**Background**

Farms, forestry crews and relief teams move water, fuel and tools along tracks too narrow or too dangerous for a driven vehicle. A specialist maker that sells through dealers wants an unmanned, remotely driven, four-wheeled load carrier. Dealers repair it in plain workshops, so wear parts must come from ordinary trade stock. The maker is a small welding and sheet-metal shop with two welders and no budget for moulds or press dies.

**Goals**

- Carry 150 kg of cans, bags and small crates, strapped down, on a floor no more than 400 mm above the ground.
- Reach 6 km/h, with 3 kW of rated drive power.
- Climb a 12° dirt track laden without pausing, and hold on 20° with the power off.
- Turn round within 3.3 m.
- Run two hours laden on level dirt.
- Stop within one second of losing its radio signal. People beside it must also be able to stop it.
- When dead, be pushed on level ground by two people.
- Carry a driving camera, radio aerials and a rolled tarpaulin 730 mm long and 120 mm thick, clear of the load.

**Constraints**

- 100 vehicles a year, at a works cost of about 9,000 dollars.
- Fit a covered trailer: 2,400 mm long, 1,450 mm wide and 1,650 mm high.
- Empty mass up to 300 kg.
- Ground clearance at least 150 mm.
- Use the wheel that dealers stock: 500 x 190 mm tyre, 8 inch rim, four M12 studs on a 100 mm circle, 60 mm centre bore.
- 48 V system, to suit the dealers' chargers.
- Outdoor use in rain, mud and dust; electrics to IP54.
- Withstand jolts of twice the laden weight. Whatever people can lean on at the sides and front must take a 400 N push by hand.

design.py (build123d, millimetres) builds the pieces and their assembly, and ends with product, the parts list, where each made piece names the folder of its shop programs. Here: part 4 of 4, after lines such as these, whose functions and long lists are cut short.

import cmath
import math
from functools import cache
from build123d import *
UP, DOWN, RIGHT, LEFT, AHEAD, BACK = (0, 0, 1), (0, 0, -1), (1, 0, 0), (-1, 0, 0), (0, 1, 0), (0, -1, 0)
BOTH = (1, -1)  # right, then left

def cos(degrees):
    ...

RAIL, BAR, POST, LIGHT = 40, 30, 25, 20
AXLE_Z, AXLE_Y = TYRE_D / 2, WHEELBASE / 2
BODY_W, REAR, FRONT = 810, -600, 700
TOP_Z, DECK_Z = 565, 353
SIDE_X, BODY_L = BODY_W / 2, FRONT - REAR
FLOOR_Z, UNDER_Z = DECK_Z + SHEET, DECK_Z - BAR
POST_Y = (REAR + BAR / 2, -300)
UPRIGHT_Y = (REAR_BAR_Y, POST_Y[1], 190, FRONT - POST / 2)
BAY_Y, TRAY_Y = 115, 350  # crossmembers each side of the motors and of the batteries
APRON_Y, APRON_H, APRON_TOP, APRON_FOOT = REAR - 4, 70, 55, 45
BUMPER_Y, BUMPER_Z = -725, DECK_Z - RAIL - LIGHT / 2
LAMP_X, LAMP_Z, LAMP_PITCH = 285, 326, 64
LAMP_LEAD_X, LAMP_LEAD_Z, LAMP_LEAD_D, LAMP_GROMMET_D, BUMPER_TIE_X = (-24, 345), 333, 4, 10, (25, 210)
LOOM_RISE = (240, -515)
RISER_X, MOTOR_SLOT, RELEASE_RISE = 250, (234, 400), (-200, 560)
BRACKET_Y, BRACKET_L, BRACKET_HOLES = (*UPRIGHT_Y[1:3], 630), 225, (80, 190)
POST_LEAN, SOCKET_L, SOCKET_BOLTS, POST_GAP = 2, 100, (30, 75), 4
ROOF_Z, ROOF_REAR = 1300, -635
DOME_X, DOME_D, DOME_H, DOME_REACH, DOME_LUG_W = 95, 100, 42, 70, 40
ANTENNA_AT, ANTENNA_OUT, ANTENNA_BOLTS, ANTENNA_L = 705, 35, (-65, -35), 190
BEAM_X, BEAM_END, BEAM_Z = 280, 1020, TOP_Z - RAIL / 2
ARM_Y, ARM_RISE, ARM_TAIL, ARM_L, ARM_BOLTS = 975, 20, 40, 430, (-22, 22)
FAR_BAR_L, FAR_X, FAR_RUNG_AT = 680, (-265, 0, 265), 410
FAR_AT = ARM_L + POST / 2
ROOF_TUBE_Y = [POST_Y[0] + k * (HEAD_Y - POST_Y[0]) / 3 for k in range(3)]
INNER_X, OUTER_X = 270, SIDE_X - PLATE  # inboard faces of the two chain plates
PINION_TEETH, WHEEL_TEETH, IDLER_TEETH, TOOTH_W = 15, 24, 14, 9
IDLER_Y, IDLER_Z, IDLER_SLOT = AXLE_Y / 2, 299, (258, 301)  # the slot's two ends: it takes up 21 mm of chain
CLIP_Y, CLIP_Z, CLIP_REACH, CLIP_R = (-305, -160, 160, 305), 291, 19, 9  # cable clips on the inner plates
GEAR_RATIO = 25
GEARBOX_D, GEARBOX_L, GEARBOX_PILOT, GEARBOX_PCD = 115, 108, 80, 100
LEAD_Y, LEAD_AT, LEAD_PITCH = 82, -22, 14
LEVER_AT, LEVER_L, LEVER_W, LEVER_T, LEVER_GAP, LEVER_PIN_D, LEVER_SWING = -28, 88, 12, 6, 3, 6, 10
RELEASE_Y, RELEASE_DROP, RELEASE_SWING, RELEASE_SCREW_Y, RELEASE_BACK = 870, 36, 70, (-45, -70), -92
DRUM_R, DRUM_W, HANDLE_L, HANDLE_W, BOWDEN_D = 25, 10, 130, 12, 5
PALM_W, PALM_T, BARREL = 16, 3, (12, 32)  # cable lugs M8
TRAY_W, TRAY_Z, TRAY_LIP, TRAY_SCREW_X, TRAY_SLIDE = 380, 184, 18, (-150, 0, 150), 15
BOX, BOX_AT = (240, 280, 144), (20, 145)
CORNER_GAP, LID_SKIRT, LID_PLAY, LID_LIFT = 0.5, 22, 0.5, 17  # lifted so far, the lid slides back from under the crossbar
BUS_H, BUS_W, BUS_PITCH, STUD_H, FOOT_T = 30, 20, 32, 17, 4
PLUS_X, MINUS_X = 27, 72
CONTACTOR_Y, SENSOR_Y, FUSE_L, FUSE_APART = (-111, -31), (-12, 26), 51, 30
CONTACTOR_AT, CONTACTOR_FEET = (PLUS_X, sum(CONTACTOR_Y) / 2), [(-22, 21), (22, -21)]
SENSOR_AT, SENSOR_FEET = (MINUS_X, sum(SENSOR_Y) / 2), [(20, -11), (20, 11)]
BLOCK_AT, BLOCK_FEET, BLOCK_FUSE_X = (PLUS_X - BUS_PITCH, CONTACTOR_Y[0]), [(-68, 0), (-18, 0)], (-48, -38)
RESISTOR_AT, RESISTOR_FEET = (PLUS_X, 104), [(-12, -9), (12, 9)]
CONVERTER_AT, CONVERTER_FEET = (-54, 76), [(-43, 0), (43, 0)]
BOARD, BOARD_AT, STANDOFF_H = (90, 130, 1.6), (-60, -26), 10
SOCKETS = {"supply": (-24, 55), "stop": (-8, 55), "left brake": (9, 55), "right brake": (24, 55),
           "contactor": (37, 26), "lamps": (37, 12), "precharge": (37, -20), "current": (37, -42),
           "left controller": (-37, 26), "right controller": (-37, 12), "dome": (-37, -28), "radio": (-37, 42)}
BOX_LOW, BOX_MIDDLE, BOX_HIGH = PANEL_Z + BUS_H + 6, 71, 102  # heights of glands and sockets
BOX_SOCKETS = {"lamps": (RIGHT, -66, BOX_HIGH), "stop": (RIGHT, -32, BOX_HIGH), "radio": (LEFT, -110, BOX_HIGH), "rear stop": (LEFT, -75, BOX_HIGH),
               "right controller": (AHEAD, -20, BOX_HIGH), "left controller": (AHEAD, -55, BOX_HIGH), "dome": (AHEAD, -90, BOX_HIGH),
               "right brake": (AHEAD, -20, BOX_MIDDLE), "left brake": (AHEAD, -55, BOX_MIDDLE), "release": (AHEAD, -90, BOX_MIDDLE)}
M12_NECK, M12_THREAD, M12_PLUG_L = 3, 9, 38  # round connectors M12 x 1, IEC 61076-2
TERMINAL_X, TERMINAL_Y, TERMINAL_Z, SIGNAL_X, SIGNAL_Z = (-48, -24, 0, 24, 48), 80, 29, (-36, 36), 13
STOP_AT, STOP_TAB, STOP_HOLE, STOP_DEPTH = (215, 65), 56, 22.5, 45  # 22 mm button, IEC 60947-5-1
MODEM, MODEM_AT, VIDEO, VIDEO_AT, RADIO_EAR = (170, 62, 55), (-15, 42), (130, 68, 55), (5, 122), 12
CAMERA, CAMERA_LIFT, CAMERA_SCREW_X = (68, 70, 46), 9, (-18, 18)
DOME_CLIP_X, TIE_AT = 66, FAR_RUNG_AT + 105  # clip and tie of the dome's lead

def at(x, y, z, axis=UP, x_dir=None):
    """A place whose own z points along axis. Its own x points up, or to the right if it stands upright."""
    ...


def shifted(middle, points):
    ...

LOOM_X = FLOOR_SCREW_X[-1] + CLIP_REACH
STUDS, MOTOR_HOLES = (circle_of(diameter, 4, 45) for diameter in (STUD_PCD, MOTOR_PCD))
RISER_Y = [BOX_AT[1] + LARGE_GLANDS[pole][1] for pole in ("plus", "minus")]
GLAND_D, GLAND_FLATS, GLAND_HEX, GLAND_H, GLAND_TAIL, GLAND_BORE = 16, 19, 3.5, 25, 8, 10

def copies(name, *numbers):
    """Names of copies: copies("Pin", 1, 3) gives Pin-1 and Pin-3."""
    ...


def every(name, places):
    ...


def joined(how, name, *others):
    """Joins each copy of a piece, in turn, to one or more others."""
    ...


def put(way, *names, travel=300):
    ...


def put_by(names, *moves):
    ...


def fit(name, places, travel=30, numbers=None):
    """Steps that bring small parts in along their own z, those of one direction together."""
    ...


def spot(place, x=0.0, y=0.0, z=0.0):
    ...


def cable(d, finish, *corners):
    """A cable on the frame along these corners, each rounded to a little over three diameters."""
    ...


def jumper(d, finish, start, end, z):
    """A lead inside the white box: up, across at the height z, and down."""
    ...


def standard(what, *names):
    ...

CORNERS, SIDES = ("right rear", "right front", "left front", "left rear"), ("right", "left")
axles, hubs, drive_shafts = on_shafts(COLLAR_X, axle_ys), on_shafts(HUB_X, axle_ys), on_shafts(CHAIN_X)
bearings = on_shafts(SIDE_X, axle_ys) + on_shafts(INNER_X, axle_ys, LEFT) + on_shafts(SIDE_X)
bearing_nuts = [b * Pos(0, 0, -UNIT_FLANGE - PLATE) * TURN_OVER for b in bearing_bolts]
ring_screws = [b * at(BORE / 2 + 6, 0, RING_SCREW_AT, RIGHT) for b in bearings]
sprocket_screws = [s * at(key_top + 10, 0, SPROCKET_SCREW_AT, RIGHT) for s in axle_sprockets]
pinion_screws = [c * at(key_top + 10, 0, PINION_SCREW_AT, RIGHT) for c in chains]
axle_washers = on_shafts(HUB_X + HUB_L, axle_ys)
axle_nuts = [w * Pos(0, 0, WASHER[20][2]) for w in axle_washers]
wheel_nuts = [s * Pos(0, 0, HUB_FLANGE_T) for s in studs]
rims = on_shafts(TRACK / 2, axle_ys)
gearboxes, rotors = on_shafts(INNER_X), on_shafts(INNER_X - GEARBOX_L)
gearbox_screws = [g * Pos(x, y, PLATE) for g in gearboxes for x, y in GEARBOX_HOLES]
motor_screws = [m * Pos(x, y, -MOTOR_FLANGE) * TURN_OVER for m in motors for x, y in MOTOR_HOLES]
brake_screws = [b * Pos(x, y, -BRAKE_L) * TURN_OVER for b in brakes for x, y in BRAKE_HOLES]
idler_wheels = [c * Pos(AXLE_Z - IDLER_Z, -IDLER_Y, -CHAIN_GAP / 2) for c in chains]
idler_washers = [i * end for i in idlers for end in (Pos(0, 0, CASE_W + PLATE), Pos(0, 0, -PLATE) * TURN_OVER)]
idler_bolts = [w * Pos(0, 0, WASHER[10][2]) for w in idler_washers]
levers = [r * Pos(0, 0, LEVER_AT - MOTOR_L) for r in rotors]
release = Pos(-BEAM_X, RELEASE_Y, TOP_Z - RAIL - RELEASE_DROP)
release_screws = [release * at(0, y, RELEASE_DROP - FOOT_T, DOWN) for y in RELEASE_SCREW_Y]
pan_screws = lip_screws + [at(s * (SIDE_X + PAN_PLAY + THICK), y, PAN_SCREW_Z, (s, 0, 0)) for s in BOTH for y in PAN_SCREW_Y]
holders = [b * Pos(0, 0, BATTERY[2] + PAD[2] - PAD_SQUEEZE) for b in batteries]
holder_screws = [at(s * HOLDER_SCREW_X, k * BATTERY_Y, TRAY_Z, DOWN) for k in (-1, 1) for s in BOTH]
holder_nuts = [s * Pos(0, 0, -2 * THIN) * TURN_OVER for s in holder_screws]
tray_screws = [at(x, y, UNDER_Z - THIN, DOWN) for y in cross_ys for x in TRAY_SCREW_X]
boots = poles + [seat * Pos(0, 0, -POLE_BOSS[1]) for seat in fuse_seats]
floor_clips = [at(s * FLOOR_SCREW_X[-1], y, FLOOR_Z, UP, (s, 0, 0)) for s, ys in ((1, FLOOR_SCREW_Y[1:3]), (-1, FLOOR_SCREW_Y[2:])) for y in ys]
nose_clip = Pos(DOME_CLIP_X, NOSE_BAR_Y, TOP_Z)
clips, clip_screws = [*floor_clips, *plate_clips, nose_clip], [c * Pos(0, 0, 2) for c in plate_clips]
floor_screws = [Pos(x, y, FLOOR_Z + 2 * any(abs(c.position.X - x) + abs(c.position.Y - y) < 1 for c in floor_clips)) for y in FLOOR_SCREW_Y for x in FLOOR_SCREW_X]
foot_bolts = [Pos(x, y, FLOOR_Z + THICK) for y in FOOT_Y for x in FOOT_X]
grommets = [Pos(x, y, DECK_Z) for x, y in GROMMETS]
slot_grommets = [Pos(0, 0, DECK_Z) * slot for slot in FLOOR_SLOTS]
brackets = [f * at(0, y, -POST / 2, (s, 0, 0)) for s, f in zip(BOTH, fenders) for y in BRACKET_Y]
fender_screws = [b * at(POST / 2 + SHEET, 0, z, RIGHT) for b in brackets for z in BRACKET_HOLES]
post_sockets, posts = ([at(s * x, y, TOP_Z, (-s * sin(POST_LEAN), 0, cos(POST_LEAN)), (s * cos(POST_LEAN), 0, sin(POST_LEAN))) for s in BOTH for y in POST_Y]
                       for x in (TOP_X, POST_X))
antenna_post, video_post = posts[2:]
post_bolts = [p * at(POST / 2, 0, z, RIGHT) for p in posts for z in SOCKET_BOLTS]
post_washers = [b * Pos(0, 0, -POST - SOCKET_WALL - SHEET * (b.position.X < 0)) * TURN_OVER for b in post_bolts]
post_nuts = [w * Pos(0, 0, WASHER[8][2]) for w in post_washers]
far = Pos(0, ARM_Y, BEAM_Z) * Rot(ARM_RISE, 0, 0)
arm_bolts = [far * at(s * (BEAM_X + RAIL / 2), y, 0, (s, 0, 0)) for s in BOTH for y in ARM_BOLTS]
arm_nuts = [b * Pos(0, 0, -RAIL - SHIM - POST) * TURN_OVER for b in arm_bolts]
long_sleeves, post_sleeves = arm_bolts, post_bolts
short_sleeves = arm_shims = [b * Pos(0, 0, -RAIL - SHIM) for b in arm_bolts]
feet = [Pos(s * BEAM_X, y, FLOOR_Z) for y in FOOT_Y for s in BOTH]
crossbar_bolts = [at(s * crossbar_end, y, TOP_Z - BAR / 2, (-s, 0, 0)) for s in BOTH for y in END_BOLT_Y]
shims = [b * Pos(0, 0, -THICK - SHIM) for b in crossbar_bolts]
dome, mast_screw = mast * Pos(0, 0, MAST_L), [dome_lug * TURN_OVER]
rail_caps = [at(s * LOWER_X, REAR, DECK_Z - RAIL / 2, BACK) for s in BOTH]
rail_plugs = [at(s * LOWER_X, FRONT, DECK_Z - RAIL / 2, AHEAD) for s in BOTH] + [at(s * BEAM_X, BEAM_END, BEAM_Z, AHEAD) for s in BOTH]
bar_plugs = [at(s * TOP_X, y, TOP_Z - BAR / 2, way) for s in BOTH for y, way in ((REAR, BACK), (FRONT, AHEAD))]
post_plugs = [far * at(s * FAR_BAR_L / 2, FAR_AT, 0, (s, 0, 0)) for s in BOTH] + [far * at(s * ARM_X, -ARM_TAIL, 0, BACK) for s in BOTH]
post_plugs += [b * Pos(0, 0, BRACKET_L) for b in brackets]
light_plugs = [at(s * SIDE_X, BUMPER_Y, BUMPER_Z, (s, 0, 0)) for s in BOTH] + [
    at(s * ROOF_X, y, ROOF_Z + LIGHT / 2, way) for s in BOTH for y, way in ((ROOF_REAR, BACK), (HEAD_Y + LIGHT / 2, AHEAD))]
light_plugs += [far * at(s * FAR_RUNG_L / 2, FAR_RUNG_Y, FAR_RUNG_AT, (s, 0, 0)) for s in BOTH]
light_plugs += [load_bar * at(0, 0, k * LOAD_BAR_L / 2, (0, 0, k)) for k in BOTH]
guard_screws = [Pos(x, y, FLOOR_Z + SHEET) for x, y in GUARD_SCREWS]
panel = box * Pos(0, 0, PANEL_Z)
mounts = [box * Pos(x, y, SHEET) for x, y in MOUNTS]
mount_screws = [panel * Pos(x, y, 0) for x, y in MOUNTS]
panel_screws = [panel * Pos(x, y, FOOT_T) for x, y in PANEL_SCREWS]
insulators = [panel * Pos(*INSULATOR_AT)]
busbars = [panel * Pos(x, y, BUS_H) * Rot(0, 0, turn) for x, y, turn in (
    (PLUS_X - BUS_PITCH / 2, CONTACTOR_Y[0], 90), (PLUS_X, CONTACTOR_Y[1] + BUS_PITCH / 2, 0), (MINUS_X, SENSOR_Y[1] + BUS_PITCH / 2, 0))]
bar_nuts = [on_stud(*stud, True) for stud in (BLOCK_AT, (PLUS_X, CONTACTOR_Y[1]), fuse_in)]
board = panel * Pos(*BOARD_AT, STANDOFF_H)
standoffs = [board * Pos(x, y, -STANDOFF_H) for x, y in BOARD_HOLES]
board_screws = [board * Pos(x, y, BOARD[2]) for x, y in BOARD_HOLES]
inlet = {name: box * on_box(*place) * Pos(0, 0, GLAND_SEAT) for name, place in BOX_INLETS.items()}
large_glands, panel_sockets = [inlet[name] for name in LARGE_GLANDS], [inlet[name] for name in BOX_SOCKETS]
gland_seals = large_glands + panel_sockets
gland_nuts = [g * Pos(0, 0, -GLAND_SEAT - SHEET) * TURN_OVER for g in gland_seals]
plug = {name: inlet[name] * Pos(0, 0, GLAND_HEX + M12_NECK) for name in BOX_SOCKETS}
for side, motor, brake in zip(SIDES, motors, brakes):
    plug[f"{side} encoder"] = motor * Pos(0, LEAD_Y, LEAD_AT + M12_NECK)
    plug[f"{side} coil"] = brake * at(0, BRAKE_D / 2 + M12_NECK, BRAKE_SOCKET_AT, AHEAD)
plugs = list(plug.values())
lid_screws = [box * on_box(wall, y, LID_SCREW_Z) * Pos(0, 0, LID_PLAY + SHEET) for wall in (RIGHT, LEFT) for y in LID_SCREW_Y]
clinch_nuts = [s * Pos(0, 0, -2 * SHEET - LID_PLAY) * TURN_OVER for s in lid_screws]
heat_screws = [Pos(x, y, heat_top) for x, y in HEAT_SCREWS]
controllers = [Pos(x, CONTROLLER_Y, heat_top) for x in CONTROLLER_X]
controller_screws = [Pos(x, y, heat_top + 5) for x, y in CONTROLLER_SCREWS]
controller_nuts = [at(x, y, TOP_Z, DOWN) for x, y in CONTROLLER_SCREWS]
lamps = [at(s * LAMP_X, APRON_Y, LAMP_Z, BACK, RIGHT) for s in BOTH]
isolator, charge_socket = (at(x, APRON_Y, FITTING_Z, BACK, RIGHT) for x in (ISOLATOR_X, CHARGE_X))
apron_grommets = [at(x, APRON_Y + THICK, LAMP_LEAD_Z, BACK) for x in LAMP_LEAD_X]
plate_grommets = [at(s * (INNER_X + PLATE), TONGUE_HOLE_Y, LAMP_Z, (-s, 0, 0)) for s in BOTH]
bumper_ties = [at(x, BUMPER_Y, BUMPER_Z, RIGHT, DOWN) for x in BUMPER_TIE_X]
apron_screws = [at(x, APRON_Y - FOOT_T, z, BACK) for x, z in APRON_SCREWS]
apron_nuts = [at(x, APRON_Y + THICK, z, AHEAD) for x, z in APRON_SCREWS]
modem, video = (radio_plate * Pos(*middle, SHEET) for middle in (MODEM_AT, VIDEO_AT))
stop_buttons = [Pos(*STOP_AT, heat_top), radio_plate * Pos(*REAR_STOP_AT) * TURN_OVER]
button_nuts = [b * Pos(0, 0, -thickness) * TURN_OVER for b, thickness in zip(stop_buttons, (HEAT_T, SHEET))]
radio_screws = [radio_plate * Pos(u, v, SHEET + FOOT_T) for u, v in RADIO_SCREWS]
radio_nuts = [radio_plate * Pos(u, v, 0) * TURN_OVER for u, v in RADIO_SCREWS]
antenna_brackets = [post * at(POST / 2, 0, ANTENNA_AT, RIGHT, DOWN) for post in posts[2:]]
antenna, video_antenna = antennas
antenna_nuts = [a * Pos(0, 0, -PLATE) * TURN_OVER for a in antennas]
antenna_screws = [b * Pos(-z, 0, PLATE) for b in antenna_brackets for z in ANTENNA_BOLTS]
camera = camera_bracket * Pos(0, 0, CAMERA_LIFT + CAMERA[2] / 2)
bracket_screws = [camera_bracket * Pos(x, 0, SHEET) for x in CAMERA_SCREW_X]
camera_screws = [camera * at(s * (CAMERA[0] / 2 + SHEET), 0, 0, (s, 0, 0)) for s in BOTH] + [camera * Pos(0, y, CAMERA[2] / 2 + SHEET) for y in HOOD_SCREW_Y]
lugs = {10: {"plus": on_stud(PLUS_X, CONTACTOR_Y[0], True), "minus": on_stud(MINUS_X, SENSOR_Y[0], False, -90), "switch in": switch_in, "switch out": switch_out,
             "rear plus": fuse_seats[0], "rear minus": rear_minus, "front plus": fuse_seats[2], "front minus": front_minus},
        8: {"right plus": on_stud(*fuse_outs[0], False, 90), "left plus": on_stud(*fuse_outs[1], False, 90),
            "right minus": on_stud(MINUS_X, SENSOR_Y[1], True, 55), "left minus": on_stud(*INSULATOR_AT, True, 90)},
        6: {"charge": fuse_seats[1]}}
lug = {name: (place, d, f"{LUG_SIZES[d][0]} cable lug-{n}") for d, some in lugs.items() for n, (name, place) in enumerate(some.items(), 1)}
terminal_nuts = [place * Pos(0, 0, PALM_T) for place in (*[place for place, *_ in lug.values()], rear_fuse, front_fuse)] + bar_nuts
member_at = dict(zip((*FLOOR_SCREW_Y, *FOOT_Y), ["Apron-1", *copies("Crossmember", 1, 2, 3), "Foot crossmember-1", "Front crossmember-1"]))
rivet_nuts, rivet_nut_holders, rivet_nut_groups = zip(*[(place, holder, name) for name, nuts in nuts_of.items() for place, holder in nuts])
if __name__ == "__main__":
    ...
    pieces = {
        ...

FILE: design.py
        **standard("ISO7380 M6x12", "Holder screw", "Mount screw, thread lock"),
        **standard("ISO7380 M5x8", "Clip screw, thread lock"),
        **standard("ISO7380 M5x16", "Controller screw", "Apron screw", "Radio screw"),
        **standard("ISO7380 M4x10", "Panel screw, thread lock", "Lid screw, thread lock", "Camera screw, thread lock"),
        **standard("ISO7380 M3x6", "Board screw, thread lock"),
        **standard("ISO4026 M8x10", "Axle sprocket set screw, thread lock", "Drive sprocket set screw, thread lock"),
        **standard("ISO4026 M6x6", "Ring set screw, thread lock"),
        **standard("ISO7040 M10", "Bearing nut"),
        **standard("ISO7040 M8", "Post nut", "Arm nut", "Terminal nut"),
        **standard("ISO7040 M6", "Holder nut"),
        **standard("ISO7040 M5", "Controller nut", "Apron nut", "Radio nut"),
        **standard("ISO4035 M16x1.5", "Antenna nut, thread lock"),
        **standard("ISO7089 M20", "Axle washer"),
        **standard("ISO7089 M10", "Idler washer"),
        **standard("ISO7089 M8", "Post washer"),
    }

    bodies = {"frame": ["Lower rail-1"]}
    joints, couples = [], []

    def hinge(name, place, members, axis=LEFT, **more):
        bodies[name] = members
        joints.append({"name": name, "type": "hinge", "on": "frame", "moves": name, "at": list(place.position), "axis": axis, **more})

    for n, corner in enumerate(CORNERS, 1):
        four = range(4 * n - 3, 4 * n + 1)
        hinge(f"{corner} wheel", rims[n - 1],
              [f"{name}-{n}" for name in ("Axle", "Wheel hub", "Rim", "Tyre", "Axle sprocket", "Axle sprocket set screw, thread lock", "Sprocket key", "Hub key",
                                          "Axle spacer", "Shoulder ring", "Short sprocket ring", "Long sprocket ring", "Circlip", "Axle washer", "Axle nut")]
              + [f"{name}-{k}" for name in ("Bearing inner ring", "Ring set screw, thread lock") for k in (n, n + 4)]
              + copies("Wheel stud", *four) + copies("Wheel nut", *four))
        hinge(f"{corner} idler", idler_wheels[n - 1], [f"Idler sprocket-{n}"])
    for n, side in enumerate(SIDES, 1):
        hinge(f"{side} drive shaft", drive_shafts[n - 1],
              [f"{name}-{n}" for name in ("Drive shaft", "Drive sprocket key", "Gearbox key", "Gearbox output")] + [f"Bearing inner ring-{n + 8}", f"Ring set screw, thread lock-{n + 8}"]
              + [f"{name}-{k}" for name in ("Drive sprocket", "Drive sprocket set screw, thread lock") for k in (2 * n - 1, 2 * n)])
        hinge(f"{side} rotor", rotors[n - 1], [f"{name}-{n}" for name in ("Motor rotor", "Gearbox input", "Brake disc")])
        couples.append({"follows": f"{side} rotor", "drive": f"{side} drive shaft", "ratio": GEAR_RATIO, "between": [f"Gearbox input-{n}", f"Gearbox output-{n}"], "unit": True})
    for n, corner in enumerate(CORNERS, 1):
        shaft, pair = f"{corner.split()[0]} drive shaft", [f"Axle sprocket-{n}", f"Drive sprocket-{n}"]
        couples.append({"follows": f"{corner} wheel", "drive": shaft, "between": pair, "belt": f"Chain-{n}"})
        couples.append({"follows": f"{corner} idler", "drive": shaft, "between": [f"Idler sprocket-{n}", pair[1]], "belt": f"Chain-{n}", "crossed": True})
    hinge("brake release", release, ["Release handle-1"], range=[0, RELEASE_SWING], holds_by=["Release handle-1", "Release housing-1"])
    for n, (side, s) in enumerate(zip(SIDES, BOTH), 1):
        hinge(f"{side} brake lever", levers[n - 1], [f"Brake lever-{n}"], (0, -s, 0), range=[0, LEVER_SWING])
        couples.append({"follows": f"{side} brake lever", "drive": "brake release", "ratio": LEVER_SWING / RELEASE_SWING, "cable": True})

    # The steel is MIG-welded in jigs, the chain plates with dummy shafts and spacers in place, the side panels in stitches; the box is TIG-welded tight.
    # Studs and clinch nuts bite with a knurl, tube plugs with ribs and rivet nuts with an upset bulge: all are drawn at the size of their holes
    rails, top_rails, inner_plates = copies("Lower rail", 1, 2), copies("Top rail", 1, 2), copies("Inner chain plate", 1, 2)
    beams, roof_rails, post_names = ["Right beam-1", "Left beam-1"], copies("Roof rail", 1, 2), ["Post-1", "Post-2", "Antenna post-1", "Antenna post-2"]
    joins = [
        *joined("weld", "Crossmember", *[rails + inner_plates] * 3),
        *joined("weld", "Foot crossmember", rails + inner_plates),
        *joined("weld", "Front crossmember", rails + inner_plates),
        *joined("weld", "Apron", rails + inner_plates),
        *joined("weld", "Rail cap", *[[rail, "Apron-1"] for rail in rails]),
        *joined("weld", "Outer chain plate", *rails),
        *joined("weld", "Side upright", *[[rails[k], top_rails[k], f"Side panel-{k + 1}"] for k in (0, 1) for _ in UPRIGHT_Y]),
        *joined("weld", "Side panel", *zip(rails, top_rails)),
        *joined("weld", "Rear upright", *[["Apron-1", "Rear bar-1"]] * 2),
        *joined("weld", "Rear bar", top_rails),
        *joined("weld", "Inner stub", *[["Apron-1", "Bumper-1"]] * 2),
        *joined("weld", "Outer stub", *[[rail, "Bumper-1"] for rail in rails]),
        *joined("weld", "Post socket", *[rail for rail in top_rails for _ in POST_Y]),
        *joined("weld", "Fender bracket", *[rail for rail in top_rails for _ in BRACKET_Y]),
        *joined("weld", "Towing eye", *rails),
        *joined("weld", "Bay crossbar", beams),
        *joined("weld", "Nose crossbar", beams),
        *joined("weld", "Bay upright", "Bay crossbar-1", "Bay crossbar-1", *beams),
        *joined("weld", "Load bar", copies("Bay upright", 3, 4)),
        *joined("weld", "Bolt plate", *every("Bay upright", feet)),
        *joined("weld", "End plate", "Bay crossbar-1", "Bay crossbar-1"),
        *joined("weld", "Cap plate", *post_names, *every("Far upright", FAR_X)),
        *joined("weld", "Dome lug", "Roof head tube-1"),
        *joined("weld", "Long sleeve", *[beam for beam in beams for _ in ARM_BOLTS]),
        *joined("weld", "Short sleeve", *copies("Far arm", 1, 1, 2, 2)),
        *joined("weld", "Post sleeve", *[post for post in post_names for _ in SOCKET_BOLTS]),
        *joined("weld", "Electronics box", ["Box front wall-1", "Box rear wall-1"]),
        *joined("weld", "Far arm", *["Far crossbar-1"] * 2),
        *joined("weld", "Far upright", *[["Far crossbar-1", "Far rung-1"]] * 3),
        *joined("weld", "Post rung", post_names[:2], post_names[2:]),
        *joined("weld", "Roof tube", *[roof_rails] * 3),
        *joined("weld", "Roof head tube", roof_rails),
        *joined("crimp", "Rivet nut", *rivet_nut_holders),
        *joined("press", "Clinch nut", *["Electronics box-1"] * 4),
        *joined("press", "Wheel stud", *[hub for hub in every("Wheel hub", hubs) for _ in STUDS]),
        *joined("press", "Tube plug 40", *rails, *beams),
        *joined("press", "Tube plug 30", *[rail for rail in top_rails for _ in BOTH]),
        *joined("press", "Tube plug 25", *["Far crossbar-1"] * 2, *copies("Far arm", 1, 2), *every("Fender bracket", brackets)),
        *joined("press", "Tube plug 20", "Bumper-1", "Bumper-1", *[rail for rail in roof_rails for _ in BOTH], "Far rung-1", "Far rung-1", "Load bar-1", "Load bar-1"),
        *joined("press", "Battery boot", *copies("Battery", 1, 1, 2, 2), *copies("Rear pole fuse", 1, 1), "Front pole fuse-1"),
        *joined("press", "Isolator boot", "Isolator-1"),
        *joined("snap", "Circlip", *every("Axle", axles)),
        *joined("tie", "Cable tie", "Far upright-2"),
        *joined("tie", "Bumper tie", "Bumper-1", "Bumper-1"),
        *joined("glue", "Battery pad", *every("Battery holder", holders)),
        *joined("glue", "Lid gasket", "Box lid-1"),
        *joined("snap", "Grommet", *["Floor-1"] * len(grommets)),
        *joined("snap", "Apron grommet", "Apron-1", "Apron-1"),
        *joined("snap", "Plate grommet", *inner_plates),
        *joined("snap", "Oval grommet", *["Floor-1"] * len(slot_grommets)),
        *joined("tie", "Roll strap", *[["Tarpaulin roll-1", "Roof head tube-1"]] * 2),
    ]

    def group(name, *steps):
        return {"group": name, "steps": list(steps)}

    def unit(n):
        return [f"Bearing housing-{n}", f"Bearing inner ring-{n}"]

    def bolted(n):
        four = range(4 * n - 3, 4 * n + 1)
        return [put_by(copies("Bearing bolt", *four), 60 * bearings[n - 1].z_axis.direction, (0, 0, -250)), *fit("Bearing nut", bearing_nuts, 20, four)]

    def way_of(place):
        return tuple(round(v, 4) for v in place.z_axis.direction)

    def set_nuts(name):
        return fit("Rivet nut", rivet_nuts, 20, [n for n, some in enumerate(rivet_nut_groups, 1) if some == name])

    def nut_on(name):
        return list(lug).index(name) + 1

    def connect(*names):
        return [step for name in names for step in (put(way_of(lug[name][0]), lug[name][2], travel=60), *fit("Terminal nut", terminal_nuts, 60, [nut_on(name)]))]

    def plug_in(*names):
        return fit("Cable plug", plugs, 15, [list(plug).index(name) + 1 for name in names])

    far_up, far_on = way_of(far), way_of(far * at(0, 0, 0, AHEAD))
    order = [
        # Chassis weldment
        put(UP, *rails),
        put(UP, *[member for member in member_at.values() if member != "Apron-1"]),
        put(DOWN, *inner_plates), put(BACK, "Apron-1"), put(BACK, *every("Rail cap", rail_caps)),
        put(DOWN, *copies("Outer chain plate", 1, 2)),
        put(AHEAD, *copies("Towing eye", 1, 2)),
        put(UP, *copies("Side upright", *range(1, 9)), *copies("Rear upright", 1, 2)),
        put(UP, *top_rails), put(UP, "Rear bar-1"),
        put(AHEAD, *copies("Side panel", 1, 2), travel=BODY_L),
        put(BACK, *copies("Inner stub", 1, 2), *copies("Outer stub", 1, 2)), put(BACK, "Bumper-1"),
        put(UP, *every("Post socket", posts)),
        put(RIGHT, *copies("Fender bracket", 1, 2, 3)), put(LEFT, *copies("Fender bracket", 4, 5, 6)),
        # The other weldments; each is painted before its rivet nuts and plugs go in
        group("nose frame", put(UP, "Bay crossbar-1"), put(AHEAD, *beams), put(UP, "Nose crossbar-1"), put(DOWN, *every("Bay upright", feet)),
              put(DOWN, *every("Bolt plate", feet)), put(RIGHT, "End plate-1"), put(LEFT, "End plate-2"), put(BACK, "Load bar-1"),
              *fit("Long sleeve", long_sleeves, 50), *set_nuts("nose frame"), *fit("Tube plug 40", rail_plugs, 20, (3, 4)), *fit("Tube plug 20", light_plugs, 20, (9, 10))),
        group("right posts", put(UP, "Post rung-1"), put(BACK, "Post-1"), put(AHEAD, "Post-2"), put(UP, *copies("Cap plate", 1, 2)), *fit("Post sleeve", post_sleeves, 30, range(1, 5))),
        group("left posts", put(UP, "Post rung-2"), put(BACK, "Antenna post-1"), put(AHEAD, "Antenna post-2"), put(UP, *copies("Cap plate", 3, 4)),
              *fit("Post sleeve", post_sleeves, 30, range(5, 9)), *set_nuts("left posts")),
        group("far frame", put(UP, "Far crossbar-1"), put(BACK, *copies("Far arm", 1, 2)), put(far_up, *every("Far upright", FAR_X)), put(BACK, "Far rung-1"),
              put(UP, *copies("Cap plate", 5, 6, 7)), *fit("Short sleeve", short_sleeves, 30), *fit("Tube plug 25", post_plugs, 20, range(1, 5)), *fit("Tube plug 20", light_plugs, 20, (7, 8))),
        group("roof", put(UP, *roof_rails), put(UP, *every("Roof tube", ROOF_TUBE_Y), "Roof head tube-1"), put(DOWN, "Dome lug-1"), *set_nuts("roof"), *fit("Tube plug 20", light_plugs, 20, (3, 4, 5, 6))),
        *set_nuts("chassis"),
        *fit("Tube plug 40", rail_plugs, 20, (1, 2)), *fit("Tube plug 30", bar_plugs, 20), *fit("Tube plug 25", post_plugs, 20, range(5, 11)), *fit("Tube plug 20", light_plugs, 20, (1, 2)),
        *fit("Plate grommet", plate_grommets, 15),
        put_by(["Isolator-1", "Charge socket-1", *every("Tail lamp", lamps)], (0, -55, 0), (0, 0, 400)), *fit("Apron screw", apron_screws),
        put_by(every("Apron nut", apron_nuts), (0, APRON_FOOT, 0), (0, 0, -250)),
        put_by([lug[name][2] for name in ("switch in", "switch out")], (0, 20, 0), (0, 0, -250)),
        put_by(copies("Terminal nut", nut_on("switch in"), nut_on("switch out")), (0, 20, 0), (0, 0, -250)), put_by(["Isolator boot-1"], (0, 35, 0), (0, 0, -250)),
        *fit("Apron grommet", apron_grommets, 15), {"put": every("Bumper tie", bumper_ties), "in_place": "tied"},
    ]
    for n, (side, s) in enumerate(zip(SIDES, BOTH), 1):  # one side of the drive, then the other; each shaft is built up on the bench
        out, inward, four, pair = (s, 0, 0), (-s, 0, 0), range(4 * n - 3, 4 * n + 1), (2 * n - 1, 2 * n)
        order += [
            group(f"gear motor {n}", put(UP, f"Gearbox housing-{n}", f"Gearbox output-{n}", f"Gearbox input-{n}"),
                  put(inward, f"Motor housing-{n}", f"Motor stator-{n}", f"Motor rotor-{n}"), *fit("Motor screw, thread lock", motor_screws, 30, four),
                  put(inward, f"Brake body-{n}", f"Brake disc-{n}", f"Brake lever-{n}"), *fit("Brake screw, thread lock", brake_screws, 55, range(3 * n - 2, 3 * n + 1))),
            put_by([f"@gear motor {n}"], (-s * 8, 0, 0), (0, 0, -250)), *fit("Gearbox screw, thread lock", gearbox_screws, 30, four), *plug_in(f"{side} encoder", f"{side} coil"),
            group(f"drive shaft {n}", put(UP, f"Drive shaft-{n}"), put(DOWN, f"Drive sprocket key-{n}", f"Gearbox key-{n}"),
                  put(inward, f"Drive sprocket-{pair[0]}"), put(out, f"Drive sprocket-{pair[1]}"), *fit("Drive sprocket set screw, thread lock", pinion_screws, 20, pair)),
            put(out, f"@drive shaft {n}"), put(out, *unit(n + 8)), *bolted(n + 8),
        ]
        for k in pair:
            on_pin = [[f"Idler sprocket-{k}", f"Idler inner ring-{k}"], [f"Short idler spacer-{2 * k}"]][::1 if k % 2 else -1]
            on_axle = [f"Long sprocket ring-{k}", f"Axle sprocket-{k}", f"Short sprocket ring-{k}"][::1 if k % 2 else -1]
            order += [
                group(f"axle {k}", put(UP, f"Axle-{k}"), put(inward, f"Shoulder ring-{k}"), put(inward, *unit(k)), put(inward, f"Axle spacer-{k}"), put(DOWN, f"Sprocket key-{k}", f"Hub key-{k}"),
                      *[put(inward, name) for name in on_axle], put(inward, f"Circlip-{k}"), *fit("Axle sprocket set screw, thread lock", sprocket_screws, 30, [k])),
                put(DOWN, f"@axle {k}"), *bolted(k), put_by(unit(k + 4), (-s * 50, 0, 0), (0, 0, -200)), *bolted(k + 4),
                group(f"idler {k}", put(UP, f"Idler pin-{k}"), *[put(out, *names) for names in ([f"Short idler spacer-{2 * k - 1}"], *on_pin, [f"Long idler spacer-{k}"])]),
                put(DOWN, f"@idler {k}"), *fit("Idler washer", idler_washers, 20, (2 * k - 1, 2 * k)), *fit("Idler bolt, thread lock", idler_bolts, 30, (2 * k - 1, 2 * k)),
                {"put": [f"Chain-{k}"], "in_place": "opened"},
            ]
    order += [
        *fit("Ring set screw, thread lock", ring_screws, 12),
        *fit("Cable clip", clips, 60, range(len(floor_clips) + 1, len(clips))), *fit("Clip screw, thread lock", clip_screws, 60),
        *fit("Tray screw, thread lock", tray_screws),
    ]
    for n, (end, ends, boot_numbers) in enumerate((("Rear", ["rear plus", "rear minus", "charge"], (1, 2, 5, 6)), ("Front", ["front plus", "front minus"], (3, 4, 7))), 1):
        pair = (2 * n - 1, 2 * n)
        order += [  # each battery goes in and out by itself, from below: up over the screws' heads, and aside
            group(f"holder {n}", put(UP, f"Battery holder-{n}"), put(DOWN, f"Battery pad-{n}")),
            group(f"battery {n}", put(UP, f"Battery tray-{n}"), put(UP, f"Battery-{n}"), put(UP, f"@holder {n}"), *fit("Holder screw", holder_screws, 30, pair), *fit("Holder nut", holder_nuts, 15, pair),
                  put(RIGHT, f"{end} pole fuse-1", travel=60), *fit("Terminal nut", terminal_nuts, 60, [len(lug) + n]), *connect(*ends), *fit("Battery boot", boots, 60, boot_numbers)),
            put_by([f"@battery {n}"], (-TRAY_SLIDE, 0, 0), (0, 0, -300)),
        ]
    order += [
        put(DOWN, "Belly pan-1"), *fit("Pan screw, thread lock", pan_screws),
        # Floor and white box
        group("floor", put(UP, "Floor-1"), *set_nuts("floor"), *fit("Grommet", grommets, 15), *fit("Oval grommet", slot_grommets, 15)),
        put_by(["@floor"], (0, 0, 20), (0, BODY_L + 100, 0)), put(UP, *every("Cable clip", floor_clips)), *fit("Floor screw, thread lock", floor_screws),
        group("box", put(UP, "Electronics box-1"), put(UP, "Box front wall-1", "Box rear wall-1"), *fit("Clinch nut", clinch_nuts, 10),
              *fit("Large gland seal", gland_seals), *fit("Large gland", large_glands), *fit("Panel socket", panel_sockets), *fit("Large gland nut", gland_nuts, 9)),
        put(UP, "@box"), *fit("Rubber mount", mounts),
        group("panel", put(UP, "Mounting panel-1"), put(UP, "Main fuse-1", "Contactor-1", "Current sensor-1", "Fuse block-1", "Precharge resistor-1", "Converter-1"),
              *fit("Panel screw, thread lock", panel_screws), *fit("Busbar insulator", insulators),
              *fit("Board standoff", standoffs), put(UP, "Control board-1"), *fit("Board screw, thread lock", board_screws)),
        put(UP, "@panel"), *fit("Mount screw, thread lock", mount_screws), put(UP, *every("Busbar", busbars)),
        *fit("Terminal nut", terminal_nuts, 60, range(len(terminal_nuts) - len(bar_nuts) + 1, len(terminal_nuts) + 1)), *connect("plus", "minus", *lugs[8]), *plug_in(*BOX_SOCKETS),
        put_by(["Lead guard-1"], (60, 0, 0), (0, 0, 300)), *fit("Guard screw, thread lock", guard_screws),  # in under the sockets from the side
        # Nose frame with controllers and camera
        put(UP, "@nose frame"), *fit("Foot bolt, thread lock", foot_bolts), *fit("Crossbar bolt, thread lock", crossbar_bolts), put(UP, *every("Crossbar shim", shims)),

        put(DOWN, "Release housing-1", "Release handle-1"), *fit("Release screw, thread lock", release_screws),
        group("controllers", put(UP, "Heat plate-1"), put(UP, *every("Motor controller", controllers), "Stop button-1"), *fit("Controller screw", controller_screws),
              *fit("Controller nut", controller_nuts, 15), *fit("Button nut", button_nuts, 50, [1])),
        put(UP, "@controllers"), *fit("Heat plate screw, thread lock", heat_screws),
        group("lid", put(UP, "Box lid-1"), put(DOWN, "Lid gasket-1")), put_by(["@lid"], (0, 0, LID_LIFT), (0, -BOX[1] - 50, 0), (0, 0, 300)), *fit("Lid screw, thread lock", lid_screws, 15),
        put(UP, f"Cable clip-{len(clips)}"), put(UP, "Nose clip screw, thread lock-1"),
        put(UP, "Camera bracket-1"), *fit("Camera bracket screw, thread lock", bracket_screws), put(UP, "Camera-1"), put(UP, "Camera hood-1"), *fit("Camera screw, thread lock", camera_screws, 15),
        # Fenders, posts, radios, far frame and roof
        put(UP, "Right fender-1", "Left fender-1"), *fit("Fender screw, thread lock", fender_screws),
        put(way_of(posts[0]), "@right posts"), put(way_of(antenna_post), "@left posts"),
        group("radios", put(UP, "Radio plate-1"), put(way_of(modem), "Radio modem-1"), put(way_of(video), "Video transmitter-1"),
              *fit("Radio screw", radio_screws), *fit("Radio nut", radio_nuts, 15), put(way_of(stop_buttons[1]), "Stop button-2"), *fit("Button nut", button_nuts, 50, [2])),
        put(way_of(modem), "@radios", travel=100), *fit("Post bolt", post_bolts, 120), *fit("Post washer", post_washers, 120), *fit("Post nut", post_nuts, 120),
        put(LEFT, *every("Antenna bracket", antenna_brackets)), *fit("Antenna bracket screw, thread lock", antenna_screws),
        put(way_of(antenna), "Antenna-1", "Video antenna-1"), *fit("Antenna nut, thread lock", antenna_nuts, 18),
        put(far_on, "@far frame"), *fit("Arm bolt", arm_bolts, 85), put(far_up, *every("Arm shim", arm_shims)), *fit("Arm nut", arm_nuts, 20),
        put(UP, "@roof"), *[put_by(copies("Roof screw, thread lock", *some), (0, 0, -30), way)
                            for some, way in ((range(1, 5), (400, 0, 0)), (range(5, 9), (-400, 0, 0)), (range(9, 15), (0, 400, 0)))],
        put(UP, "Dome mast-1"), *fit("Mast screw, thread lock", mast_screw), put(UP, "Tarpaulin roll-1"), {"put": copies("Roll strap", 1, 2), "in_place": "tied"}, put(UP, "Antenna dome-1"),
        {"put": ["Cable tie-1"], "in_place": "tied"},
    ]
    for n, hub in enumerate(hubs, 1):  # hubs and wheels
        out, four = way_of(hub), range(4 * n - 3, 4 * n + 1)
        order += [group(f"hub {n}", put(UP, f"Wheel hub-{n}"), put((-out[0], 0, 0), *copies("Wheel stud", *four))), put(out, f"@hub {n}"),
                  *fit("Axle washer", axle_washers, 40, [n]), *fit("Axle nut", axle_nuts, 40, [n]),
                  put(out, f"Rim-{n}", f"Tyre-{n}"), *fit("Wheel nut", wheel_nuts, 30, four)]

    # Harness: the leads to the controllers, along the right wall, under the bumper, up the left posts and down the far frame lie in the open
    # Battery, supply and phase leads and the red and black ones in the box are single cores; the others are sheathed, with both poles and their signals
    # The heavy leads are made up with the box and unbolt at their far ends. The ends at board, controllers and radios and most ties are left off
    RED, BLACK, BLUE, GREY = "#8f2a2a rubber", "black rubber", "#27496b rubber", "#dcd8cc rubber"
    low, high = FLOOR_Z + BOX_LOW, FLOOR_Z + BOX_HIGH
    over_gearbox, under_frame, clip_x, clip_z = UNDER_Z + 5, UNDER_Z - 18, INNER_X - CLIP_R, CLIP_Z + CLIP_REACH
    beside_tray, behind_tray, slot_y = TRAY_W / 2 + 15, -TRAY_Y - 30, MOTOR_SLOT[1]

    def socket(name):
        return spot(board, *SOCKETS[name], BOARD[2])

    def barrel(name, out=0):
        """The mouth of that lug, or a point in line with it."""
        place, d, _ = lug[name]
        return spot(place, BARREL[1] + out, 0, d / 2 + 1.5)

    def rising(name, z=under_frame):
        """Up from a battery's lug."""
        return [barrel(name), barrel(name, z - barrel(name).Z)]

    def tail(name, out=0):
        """The tail of that plug, or a point in line with it."""
        return spot(plug[name], z=M12_PLUG_L + out)

    def into(name, out=20):
        return [tail(name, out), tail(name)]

    def pigtail(name, end):
        """From a socket in the box's wall to one on the board."""
        corner, end = spot(inlet[name], z=-24), socket(end)
        return cable(4, GREY, spot(inlet[name], z=-GLAND_TAIL), corner, (end.X, end.Y, corner.Z), end)

    def past_idler(s, k):
        """From clip to clip, clear of the idler's bolt."""
        return [(s * clip_x, k * (CLIP_Y[2] + 18), clip_z), (s * (clip_x - 8), k * IDLER_Y, clip_z + 14), (s * clip_x, k * (CLIP_Y[3] - 18), clip_z)]

    def terminal(n, k):
        return spot(controllers[n], TERMINAL_X[k], TERMINAL_Y, TERMINAL_Z)

    def ahead_of(point, y, z=None):
        return (point.X, y, point.Z if z is None else z)

    def radio_socket(place, size, end, depth, out=0):
        return spot(place, end * (size[0] / 2 + 8 + out), 0, depth)

    plus_y, minus_y = RISER_Y
    switch_left, switch_right, charge_plus = barrel("switch in", 33), barrel("switch out", 33), spot(charge_socket, 15, 0, -36)
    cables = [
        cable(10, RED, *rising("rear plus"), (beside_tray, -320, under_frame), (beside_tray, behind_tray, under_frame), (switch_left.X, behind_tray, under_frame), switch_left, barrel("switch in")),
        cable(10, RED, barrel("switch out"), switch_right, (switch_right.X, -AXLE_Y, over_gearbox), (beside_tray, -AXLE_Y, over_gearbox), (clip_x, behind_tray, clip_z), *past_idler(1, -1)[::-1], (clip_x, -90, clip_z),
              (RISER_X, -40, UNDER_Z - 2), (RISER_X, plus_y, UNDER_Z - 2), (RISER_X, plus_y, low), spot(inlet["plus"], z=-15), barrel("plus", 10), barrel("plus")),
        cable(10, RED, *rising("rear minus"), (beside_tray + 20, barrel("rear minus").Y, under_frame), (beside_tray + 20, -90, under_frame), (beside_tray, 0, over_gearbox), (beside_tray, 90, under_frame),
              (beside_tray, 145, under_frame), *rising("front plus")[::-1]),
        cable(10, BLACK, *rising("front minus", clip_z), (beside_tray + 20, 265, clip_z), (beside_tray + 20, 130, clip_z), (RISER_X, minus_y, clip_z), (RISER_X, minus_y, low),
              (barrel("minus").X, minus_y, low), barrel("minus")),
        cable(6, RED, *rising("charge", CLIP_Z + 1), (beside_tray + 15, barrel("charge").Y - 20, CLIP_Z + 1), (beside_tray + 15, -360, CLIP_Z + 1), (charge_plus.X, -470, CLIP_Z + 1),
              ahead_of(charge_plus, -550), charge_plus),
    ]
    for n, (side, s) in enumerate(zip(SIDES, BOTH)):
        for k, (pole, finish) in enumerate((("plus", RED), ("minus", BLACK))):
            name, end, y = f"{side} {pole}", terminal(n, k), 350 + 12 * (2 * n + k)
            outlet = inlet[name].position
            lead_in = [barrel(name, (outlet.X - barrel(name).X) / cos(55))] if name == "right minus" else []
            cables.append(cable(8, finish, barrel(name), *lead_in, spot(inlet[name], z=-15), ahead_of(outlet, y), ahead_of(outlet, y, 465), ahead_of(end, y, 535), ahead_of(end, y), end))

        def to_motor(x, z):
            """Down through the floor, back under the frame and round to the terminal box."""
            return [(s * x, slot_y, under_frame), (s * x, 320, under_frame), (s * x, 230, z), (s * x, LEAD_Y, z)]

        for k, row in enumerate((-2, -1, 1)):  # phases
            start, x, z = terminal(n, k + 2), MOTOR_SLOT[0] - 7 + 11 * s * (k - 1), AXLE_Z + row * LEAD_PITCH
            cables.append(cable(8, BLACK, start, ahead_of(start, slot_y), ahead_of(start, slot_y, 520 - 12 * k), (s * x, slot_y, 470 - 12 * k), *to_motor(x, z),
                                (s * (INNER_X - GEARBOX_L + LEAD_AT), LEAD_Y, z)))
        hall, bus = (spot(controllers[n], x, TERMINAL_Y, SIGNAL_Z) for x in SIGNAL_X[::-1])
        hall_x, brake_x, coil = MOTOR_SLOT[0] + 14, MOTOR_SLOT[0] + 20, tail(f"{side} coil", 17)
        cables.append(cable(5, BLACK, hall, ahead_of(hall, slot_y + 12), ahead_of(hall, slot_y + 12, 535), (s * hall_x, slot_y + 4, 480), (s * hall_x, slot_y, 400),
                            *to_motor(hall_x, AXLE_Z), tail(f"{side} encoder")))
        bend_y = tail(f"{side} controller", 17).Y
        cables.append(cable(5, BLACK, bus, ahead_of(bus, 338), ahead_of(bus, 338, 510), ahead_of(tail(f"{side} controller"), bend_y, 490), *into(f"{side} controller", 17)))
        cables.append(cable(5, BLACK, tail(f"{side} coil"), coil, ahead_of(coil, coil.Y, CLIP_Z + 3), (s * 90, 85, CLIP_Z + 3), (s * (clip_x - 10), 85, CLIP_Z + 3), (s * clip_x, 130, clip_z), *past_idler(s, 1),
                            (s * clip_x, TRAY_Y, clip_z), (s * brake_x, slot_y, under_frame), (s * brake_x, slot_y, 375), (s * brake_x, slot_y + 40, 390), (s * 150, slot_y + 40, 400),
                            ahead_of(tail(f"{side} brake"), slot_y), tail(f"{side} brake")))

    def along_wall(aside, name):
        """Up through the floor's rear grommet, out to the wall, through both clips and across to the inlet of that name."""
        x, (rise_x, rise_y) = LOOM_X + aside, shifted(LOOM_RISE, [(0, -aside)])[0]
        return [(rise_x, rise_y, UNDER_Z + 6), (rise_x, rise_y, FLOOR_Z + 32), (x, rise_y, FLOOR_Z + 9), (x, -60, FLOOR_Z + 9), (x, inlet[name].position.Y, high)]

    def round_case(s):
        """From a tail lamp out of the chain case, through the grommet in its inner plate."""
        return [spot(lamps[s < 0], z=-8), (s * LAMP_X, -578, LAMP_Z), (s * LOOM_RISE[0], -566, LAMP_Z)]

    def on_panel(middle, x, y, z):
        return spot(panel, middle[0] + x, middle[1] + y, z)

    charge_in, under_bumper = spot(charge_socket, z=-36), BUMPER_Z - (LIGHT + LAMP_LEAD_D) / 2
    block_fuses, block_rail = [on_panel(BLOCK_AT, x, 0, 32) for x in BLOCK_FUSE_X], [on_panel(BLOCK_AT, x, y, 22) for x, y in ((-29, 6), (-29, -6), (-56, 0))]
    minus_bar, plus_bar = (spot(panel, x, y, BUS_H + STUD_H) for x, y in ((MINUS_X, SENSOR_Y[1]), (PLUS_X, CONTACTOR_Y[1])))
    stop_in, dome_in, camera_in = spot(stop_buttons[0], z=-STOP_DEPTH), spot(dome, -DOME_LUG_W / 2 - 10, 0, 0), spot(camera, 0, -CAMERA[1] / 2 - 10, 0)
    video_in, switch_lead = radio_socket(video, VIDEO, 1, 20, 90), spot(release, BAR / 2, RELEASE_BACK + HANDLE_W / 2, DRUM_R - 8)
    cables += [
        cable(8, BLUE, charge_in, ahead_of(charge_in, LOOM_RISE[1] + 3), *along_wall(-3, "charge"), ahead_of(block_rail[0], inlet["charge"].position.Y, high), block_rail[0]),
        cable(5, BLUE, *round_case(1), *along_wall(4.5, "lamps"), tail("lamps")),
        cable(LAMP_LEAD_D, GREY, *round_case(-1), (-150, -540, DECK_Z - 13), (LAMP_LEAD_X[0], -540, LAMP_LEAD_Z), (LAMP_LEAD_X[0], APRON_Y - 60, LAMP_LEAD_Z),
              (BUMPER_TIE_X[0] - 30, BUMPER_Y + 25, under_bumper - 2), (BUMPER_TIE_X[0] - 15, BUMPER_Y, under_bumper), (BUMPER_TIE_X[0] + 15, BUMPER_Y, under_bumper),
              (sum(BUMPER_TIE_X) / 2, BUMPER_Y, under_bumper - 15), (BUMPER_TIE_X[1] - 15, BUMPER_Y, under_bumper), (BUMPER_TIE_X[1] + 15, BUMPER_Y, under_bumper),
              (LAMP_LEAD_X[1] - 40, BUMPER_Y + 5, under_bumper - 12), (LAMP_LEAD_X[1], APRON_Y - 50, LAMP_LEAD_Z), (LAMP_LEAD_X[1], -578, LAMP_LEAD_Z), *round_case(1)[1::-1]),
        cable(5, BLACK, stop_in, ahead_of(stop_in, stop_in.Y, 495), *into("stop", 30)),
        cable(5, BLACK, spot(stop_buttons[1], z=-STOP_DEPTH), spot(stop_buttons[1], z=-STOP_DEPTH - 25), (-300, -300, 720), (-345, -200, 560), (-340, -100, high + 10), *into("rear stop", 60)),
        cable(5, BLACK, switch_lead, switch_lead + Vector(45, 0, 0), (-220, 700, BEAM_Z), (-BEAM_X + 25, 640, BEAM_Z), (-BEAM_X + 25, 500, BEAM_Z), *into("release", 110)),
        cable(6, BLACK, radio_socket(modem, MODEM, 1, 40), radio_socket(modem, MODEM, 1, 40, 130), (-330, -120, high), *into("radio", 45)),
        cable(5, BLACK, radio_socket(modem, MODEM, -1, 20), radio_socket(modem, MODEM, -1, 20, 20), radio_socket(video, VIDEO, -1, 20, 60), radio_socket(video, VIDEO, -1, 20)),
        cable(8, BLACK, radio_socket(modem, MODEM, -1, 40), radio_socket(modem, MODEM, -1, 40, 32), spot(antenna_post, -55, 0, 220), spot(antenna_post, -45, -30, 320),
              spot(antenna_post, -45, -30, ANTENNA_AT - 75), spot(antenna_post, 15, -34, ANTENNA_AT - 62), spot(antenna, 0, 0, -48), spot(antenna, 0, 0, -18)),
        cable(5, BLACK, radio_socket(video, VIDEO, 1, 40), radio_socket(video, VIDEO, 1, 40, 34), spot(video_post, -20, 25, 250), spot(video_post, -20, 25, ANTENNA_AT - 75),
              spot(video_post, 15, 34, ANTENNA_AT - 62), spot(video_antenna, 0, 0, -48), spot(video_antenna, 0, 0, -18)),
        cable(6, GREY, camera_in, ahead_of(camera_in, 800), (0, 640, FLOOR_Z + 5), (-LOOM_X, 600, FLOOR_Z + CLIP_R), (-LOOM_X, -200, FLOOR_Z + CLIP_R), video_in, radio_socket(video, VIDEO, 1, 20)),
        cable(6, GREY, dome_in, ahead_of(dome_in, dome_in.Y, ROOF_Z - 30), spot(far, POST / 2 + 3, FAR_AT, TIE_AT + 45), spot(far, POST / 2 + 3, FAR_AT, TIE_AT - 45), spot(far, 22, FAR_AT - 42, FAR_RUNG_AT),
              spot(far, 65, FAR_AT - 25, 40), spot(far, 105, FAR_AT - 110, 5), *[spot(nose_clip, CLIP_REACH, y, CLIP_R) for y in (35, -35)], (65, 540, TOP_Z - 30), *into("dome", 120)),
        # Inside the box; the plug of the board's stop socket joins the four contacts of the stop loop in series
        *[pigtail(name, name if name in SOCKETS else "stop") for name in BOX_SOCKETS],
        jumper(4, GREY, block_rail[2], socket("stop"), high + 28),
        jumper(4, BLACK, minus_bar, block_rail[1], high + 16),
        jumper(5, GREY, block_fuses[0], on_panel(CONVERTER_AT, 25, 10, 32), high + 20),
        jumper(5, GREY, on_panel(CONVERTER_AT, -25, 10, 32), socket("supply"), high - 15),
        jumper(3, RED, block_fuses[1], socket("precharge"), high + 10),
        jumper(3, RED, socket("precharge"), on_panel(RESISTOR_AT, 0, -10, 15), high + 22),
        jumper(3, RED, on_panel(RESISTOR_AT, 0, 10, 15), plus_bar, high - 8),
        jumper(3, GREY, socket("contactor"), on_panel(CONTACTOR_AT, 0, 0, 66), high + 10),
        jumper(3, GREY, socket("current"), on_panel(SENSOR_AT, 0, 0, BUS_H + 8), high + 28),
    ]

    # The Bowden cable's sheath ends on the left brake's lever and its wire on the right one; the bare wire is drawn as thick as the sheath
    right_eye, left_eye = (spot(lever, -LEVER_L) for lever in levers)
    drum, rise_x = spot(release, z=DRUM_R), RELEASE_RISE[0]
    bowden = cable(BOWDEN_D, BLACK, drum, ahead_of(drum, drum.Y + RELEASE_BACK - 25), (-BEAM_X + 35, FRONT, TOP_Z - 65), (*RELEASE_RISE, TOP_Z - 85), (*RELEASE_RISE, clip_z),
                   (rise_x, 90, clip_z), (rise_x, 40, left_eye.Z), (rise_x + 40, 0, left_eye.Z), left_eye)
    bowden["through"][0][0], bowden["through"][-1][0] = "brake release", "left brake lever"
    bowden["through"].append(["right brake lever", list(right_eye), RIGHT])
    cables.append(bowden)

    product = {
        "name": "Unmanned ground vehicle: four-wheeled skid-steer carrier robot",
        "yearly": 100,
        "pieces": pieces,
        "bodies": bodies,
        "joins": joins,
        "joints": joints,
        "couples": couples,
        # 4.8 N m, and 11 N m at the controllers' 80 A, x 25 x 0.9, at 120 rpm; through the chains that is 690 N a side lasting, 1570 N at peak, and 7 km/h
        "drives": [{"joint": f"{side} drive shaft", "by": [f"Motor stator-{n}", f"Motor rotor-{n}"], "rated": 108, "peak": 245, "speed": 720, "brake": True} for n, side in enumerate(SIDES, 1)],
        "rolls": {"along": AHEAD, "wheels": [[f"{corner} wheel", f"Tyre-{n}"] for n, corner in enumerate(CORNERS, 1)], "driven_by": "right rear wheel"},
        "tools": [{"on": "Floor-1", "at": [0, -TRAY_Y, FLOOR_Z], "payload_kg": 150}],
        "carries": [{"on": ["Floor-1"], "newtons": 1500}],
        # Rails
        #   48 V, 160 A peak: two batteries in series, each with a 125 A fuse on its plus pole; 25 mm2 through the isolator to the contactor, minus through the current sensor
        #   48 V, 2 x 80 A: from the contactor through a fuse each, 16 mm2 to the controllers
        #   48 V, 30 A: charge socket to its own fuse on the rear plus pole, ahead of the isolator, so that it charges switched off; 6 mm2, minus through the fuse block
        #   48 V, 5 A: fuse block to converter; 48 V, 1 A: board's relay, precharge resistor, the contactor's far stud
        #   12 V, 10 A: converter to control board; 5 V and 3.3 V are made on the board
        # Loads and inputs
        #   motors, 80 A peak: one controller each (three phases, Hall and thermistor lead), commanded over CAN by the board
        #   brakes (1.5 A each) and contactor coil (0.5 A): the board's switches, fed through the stop loop, which cuts the drives and closes the brakes when it opens
        #   stop loop, in series: both stop buttons, the charge socket's contact, the hand release's switch, and the board's watchdog on radio and microcontroller
        #   tail lamps: a switch on the board; current sensor (3.3 V), positioning dome (5 V) and radio modem (12 V, fused at 2 A): the board's sockets
        #   camera: video transmitter, which is fed through the modem; antennas: coaxial leads from the modem and the video transmitter
        "cables": cables,
        "order": order,
        "show": [{"move": {f"{side} drive shaft": turn for side in SIDES}, "seconds": 3} for turn in (360 * WHEEL_TEETH / PINION_TEETH, 0)],
        "spec": {"grams": 225000, "volts": 48, "watts": 3000, "ip": 54, "use": "vehicle, outdoor", "mates": [["Wheel hub-1", "PCD 100"]]},
    }
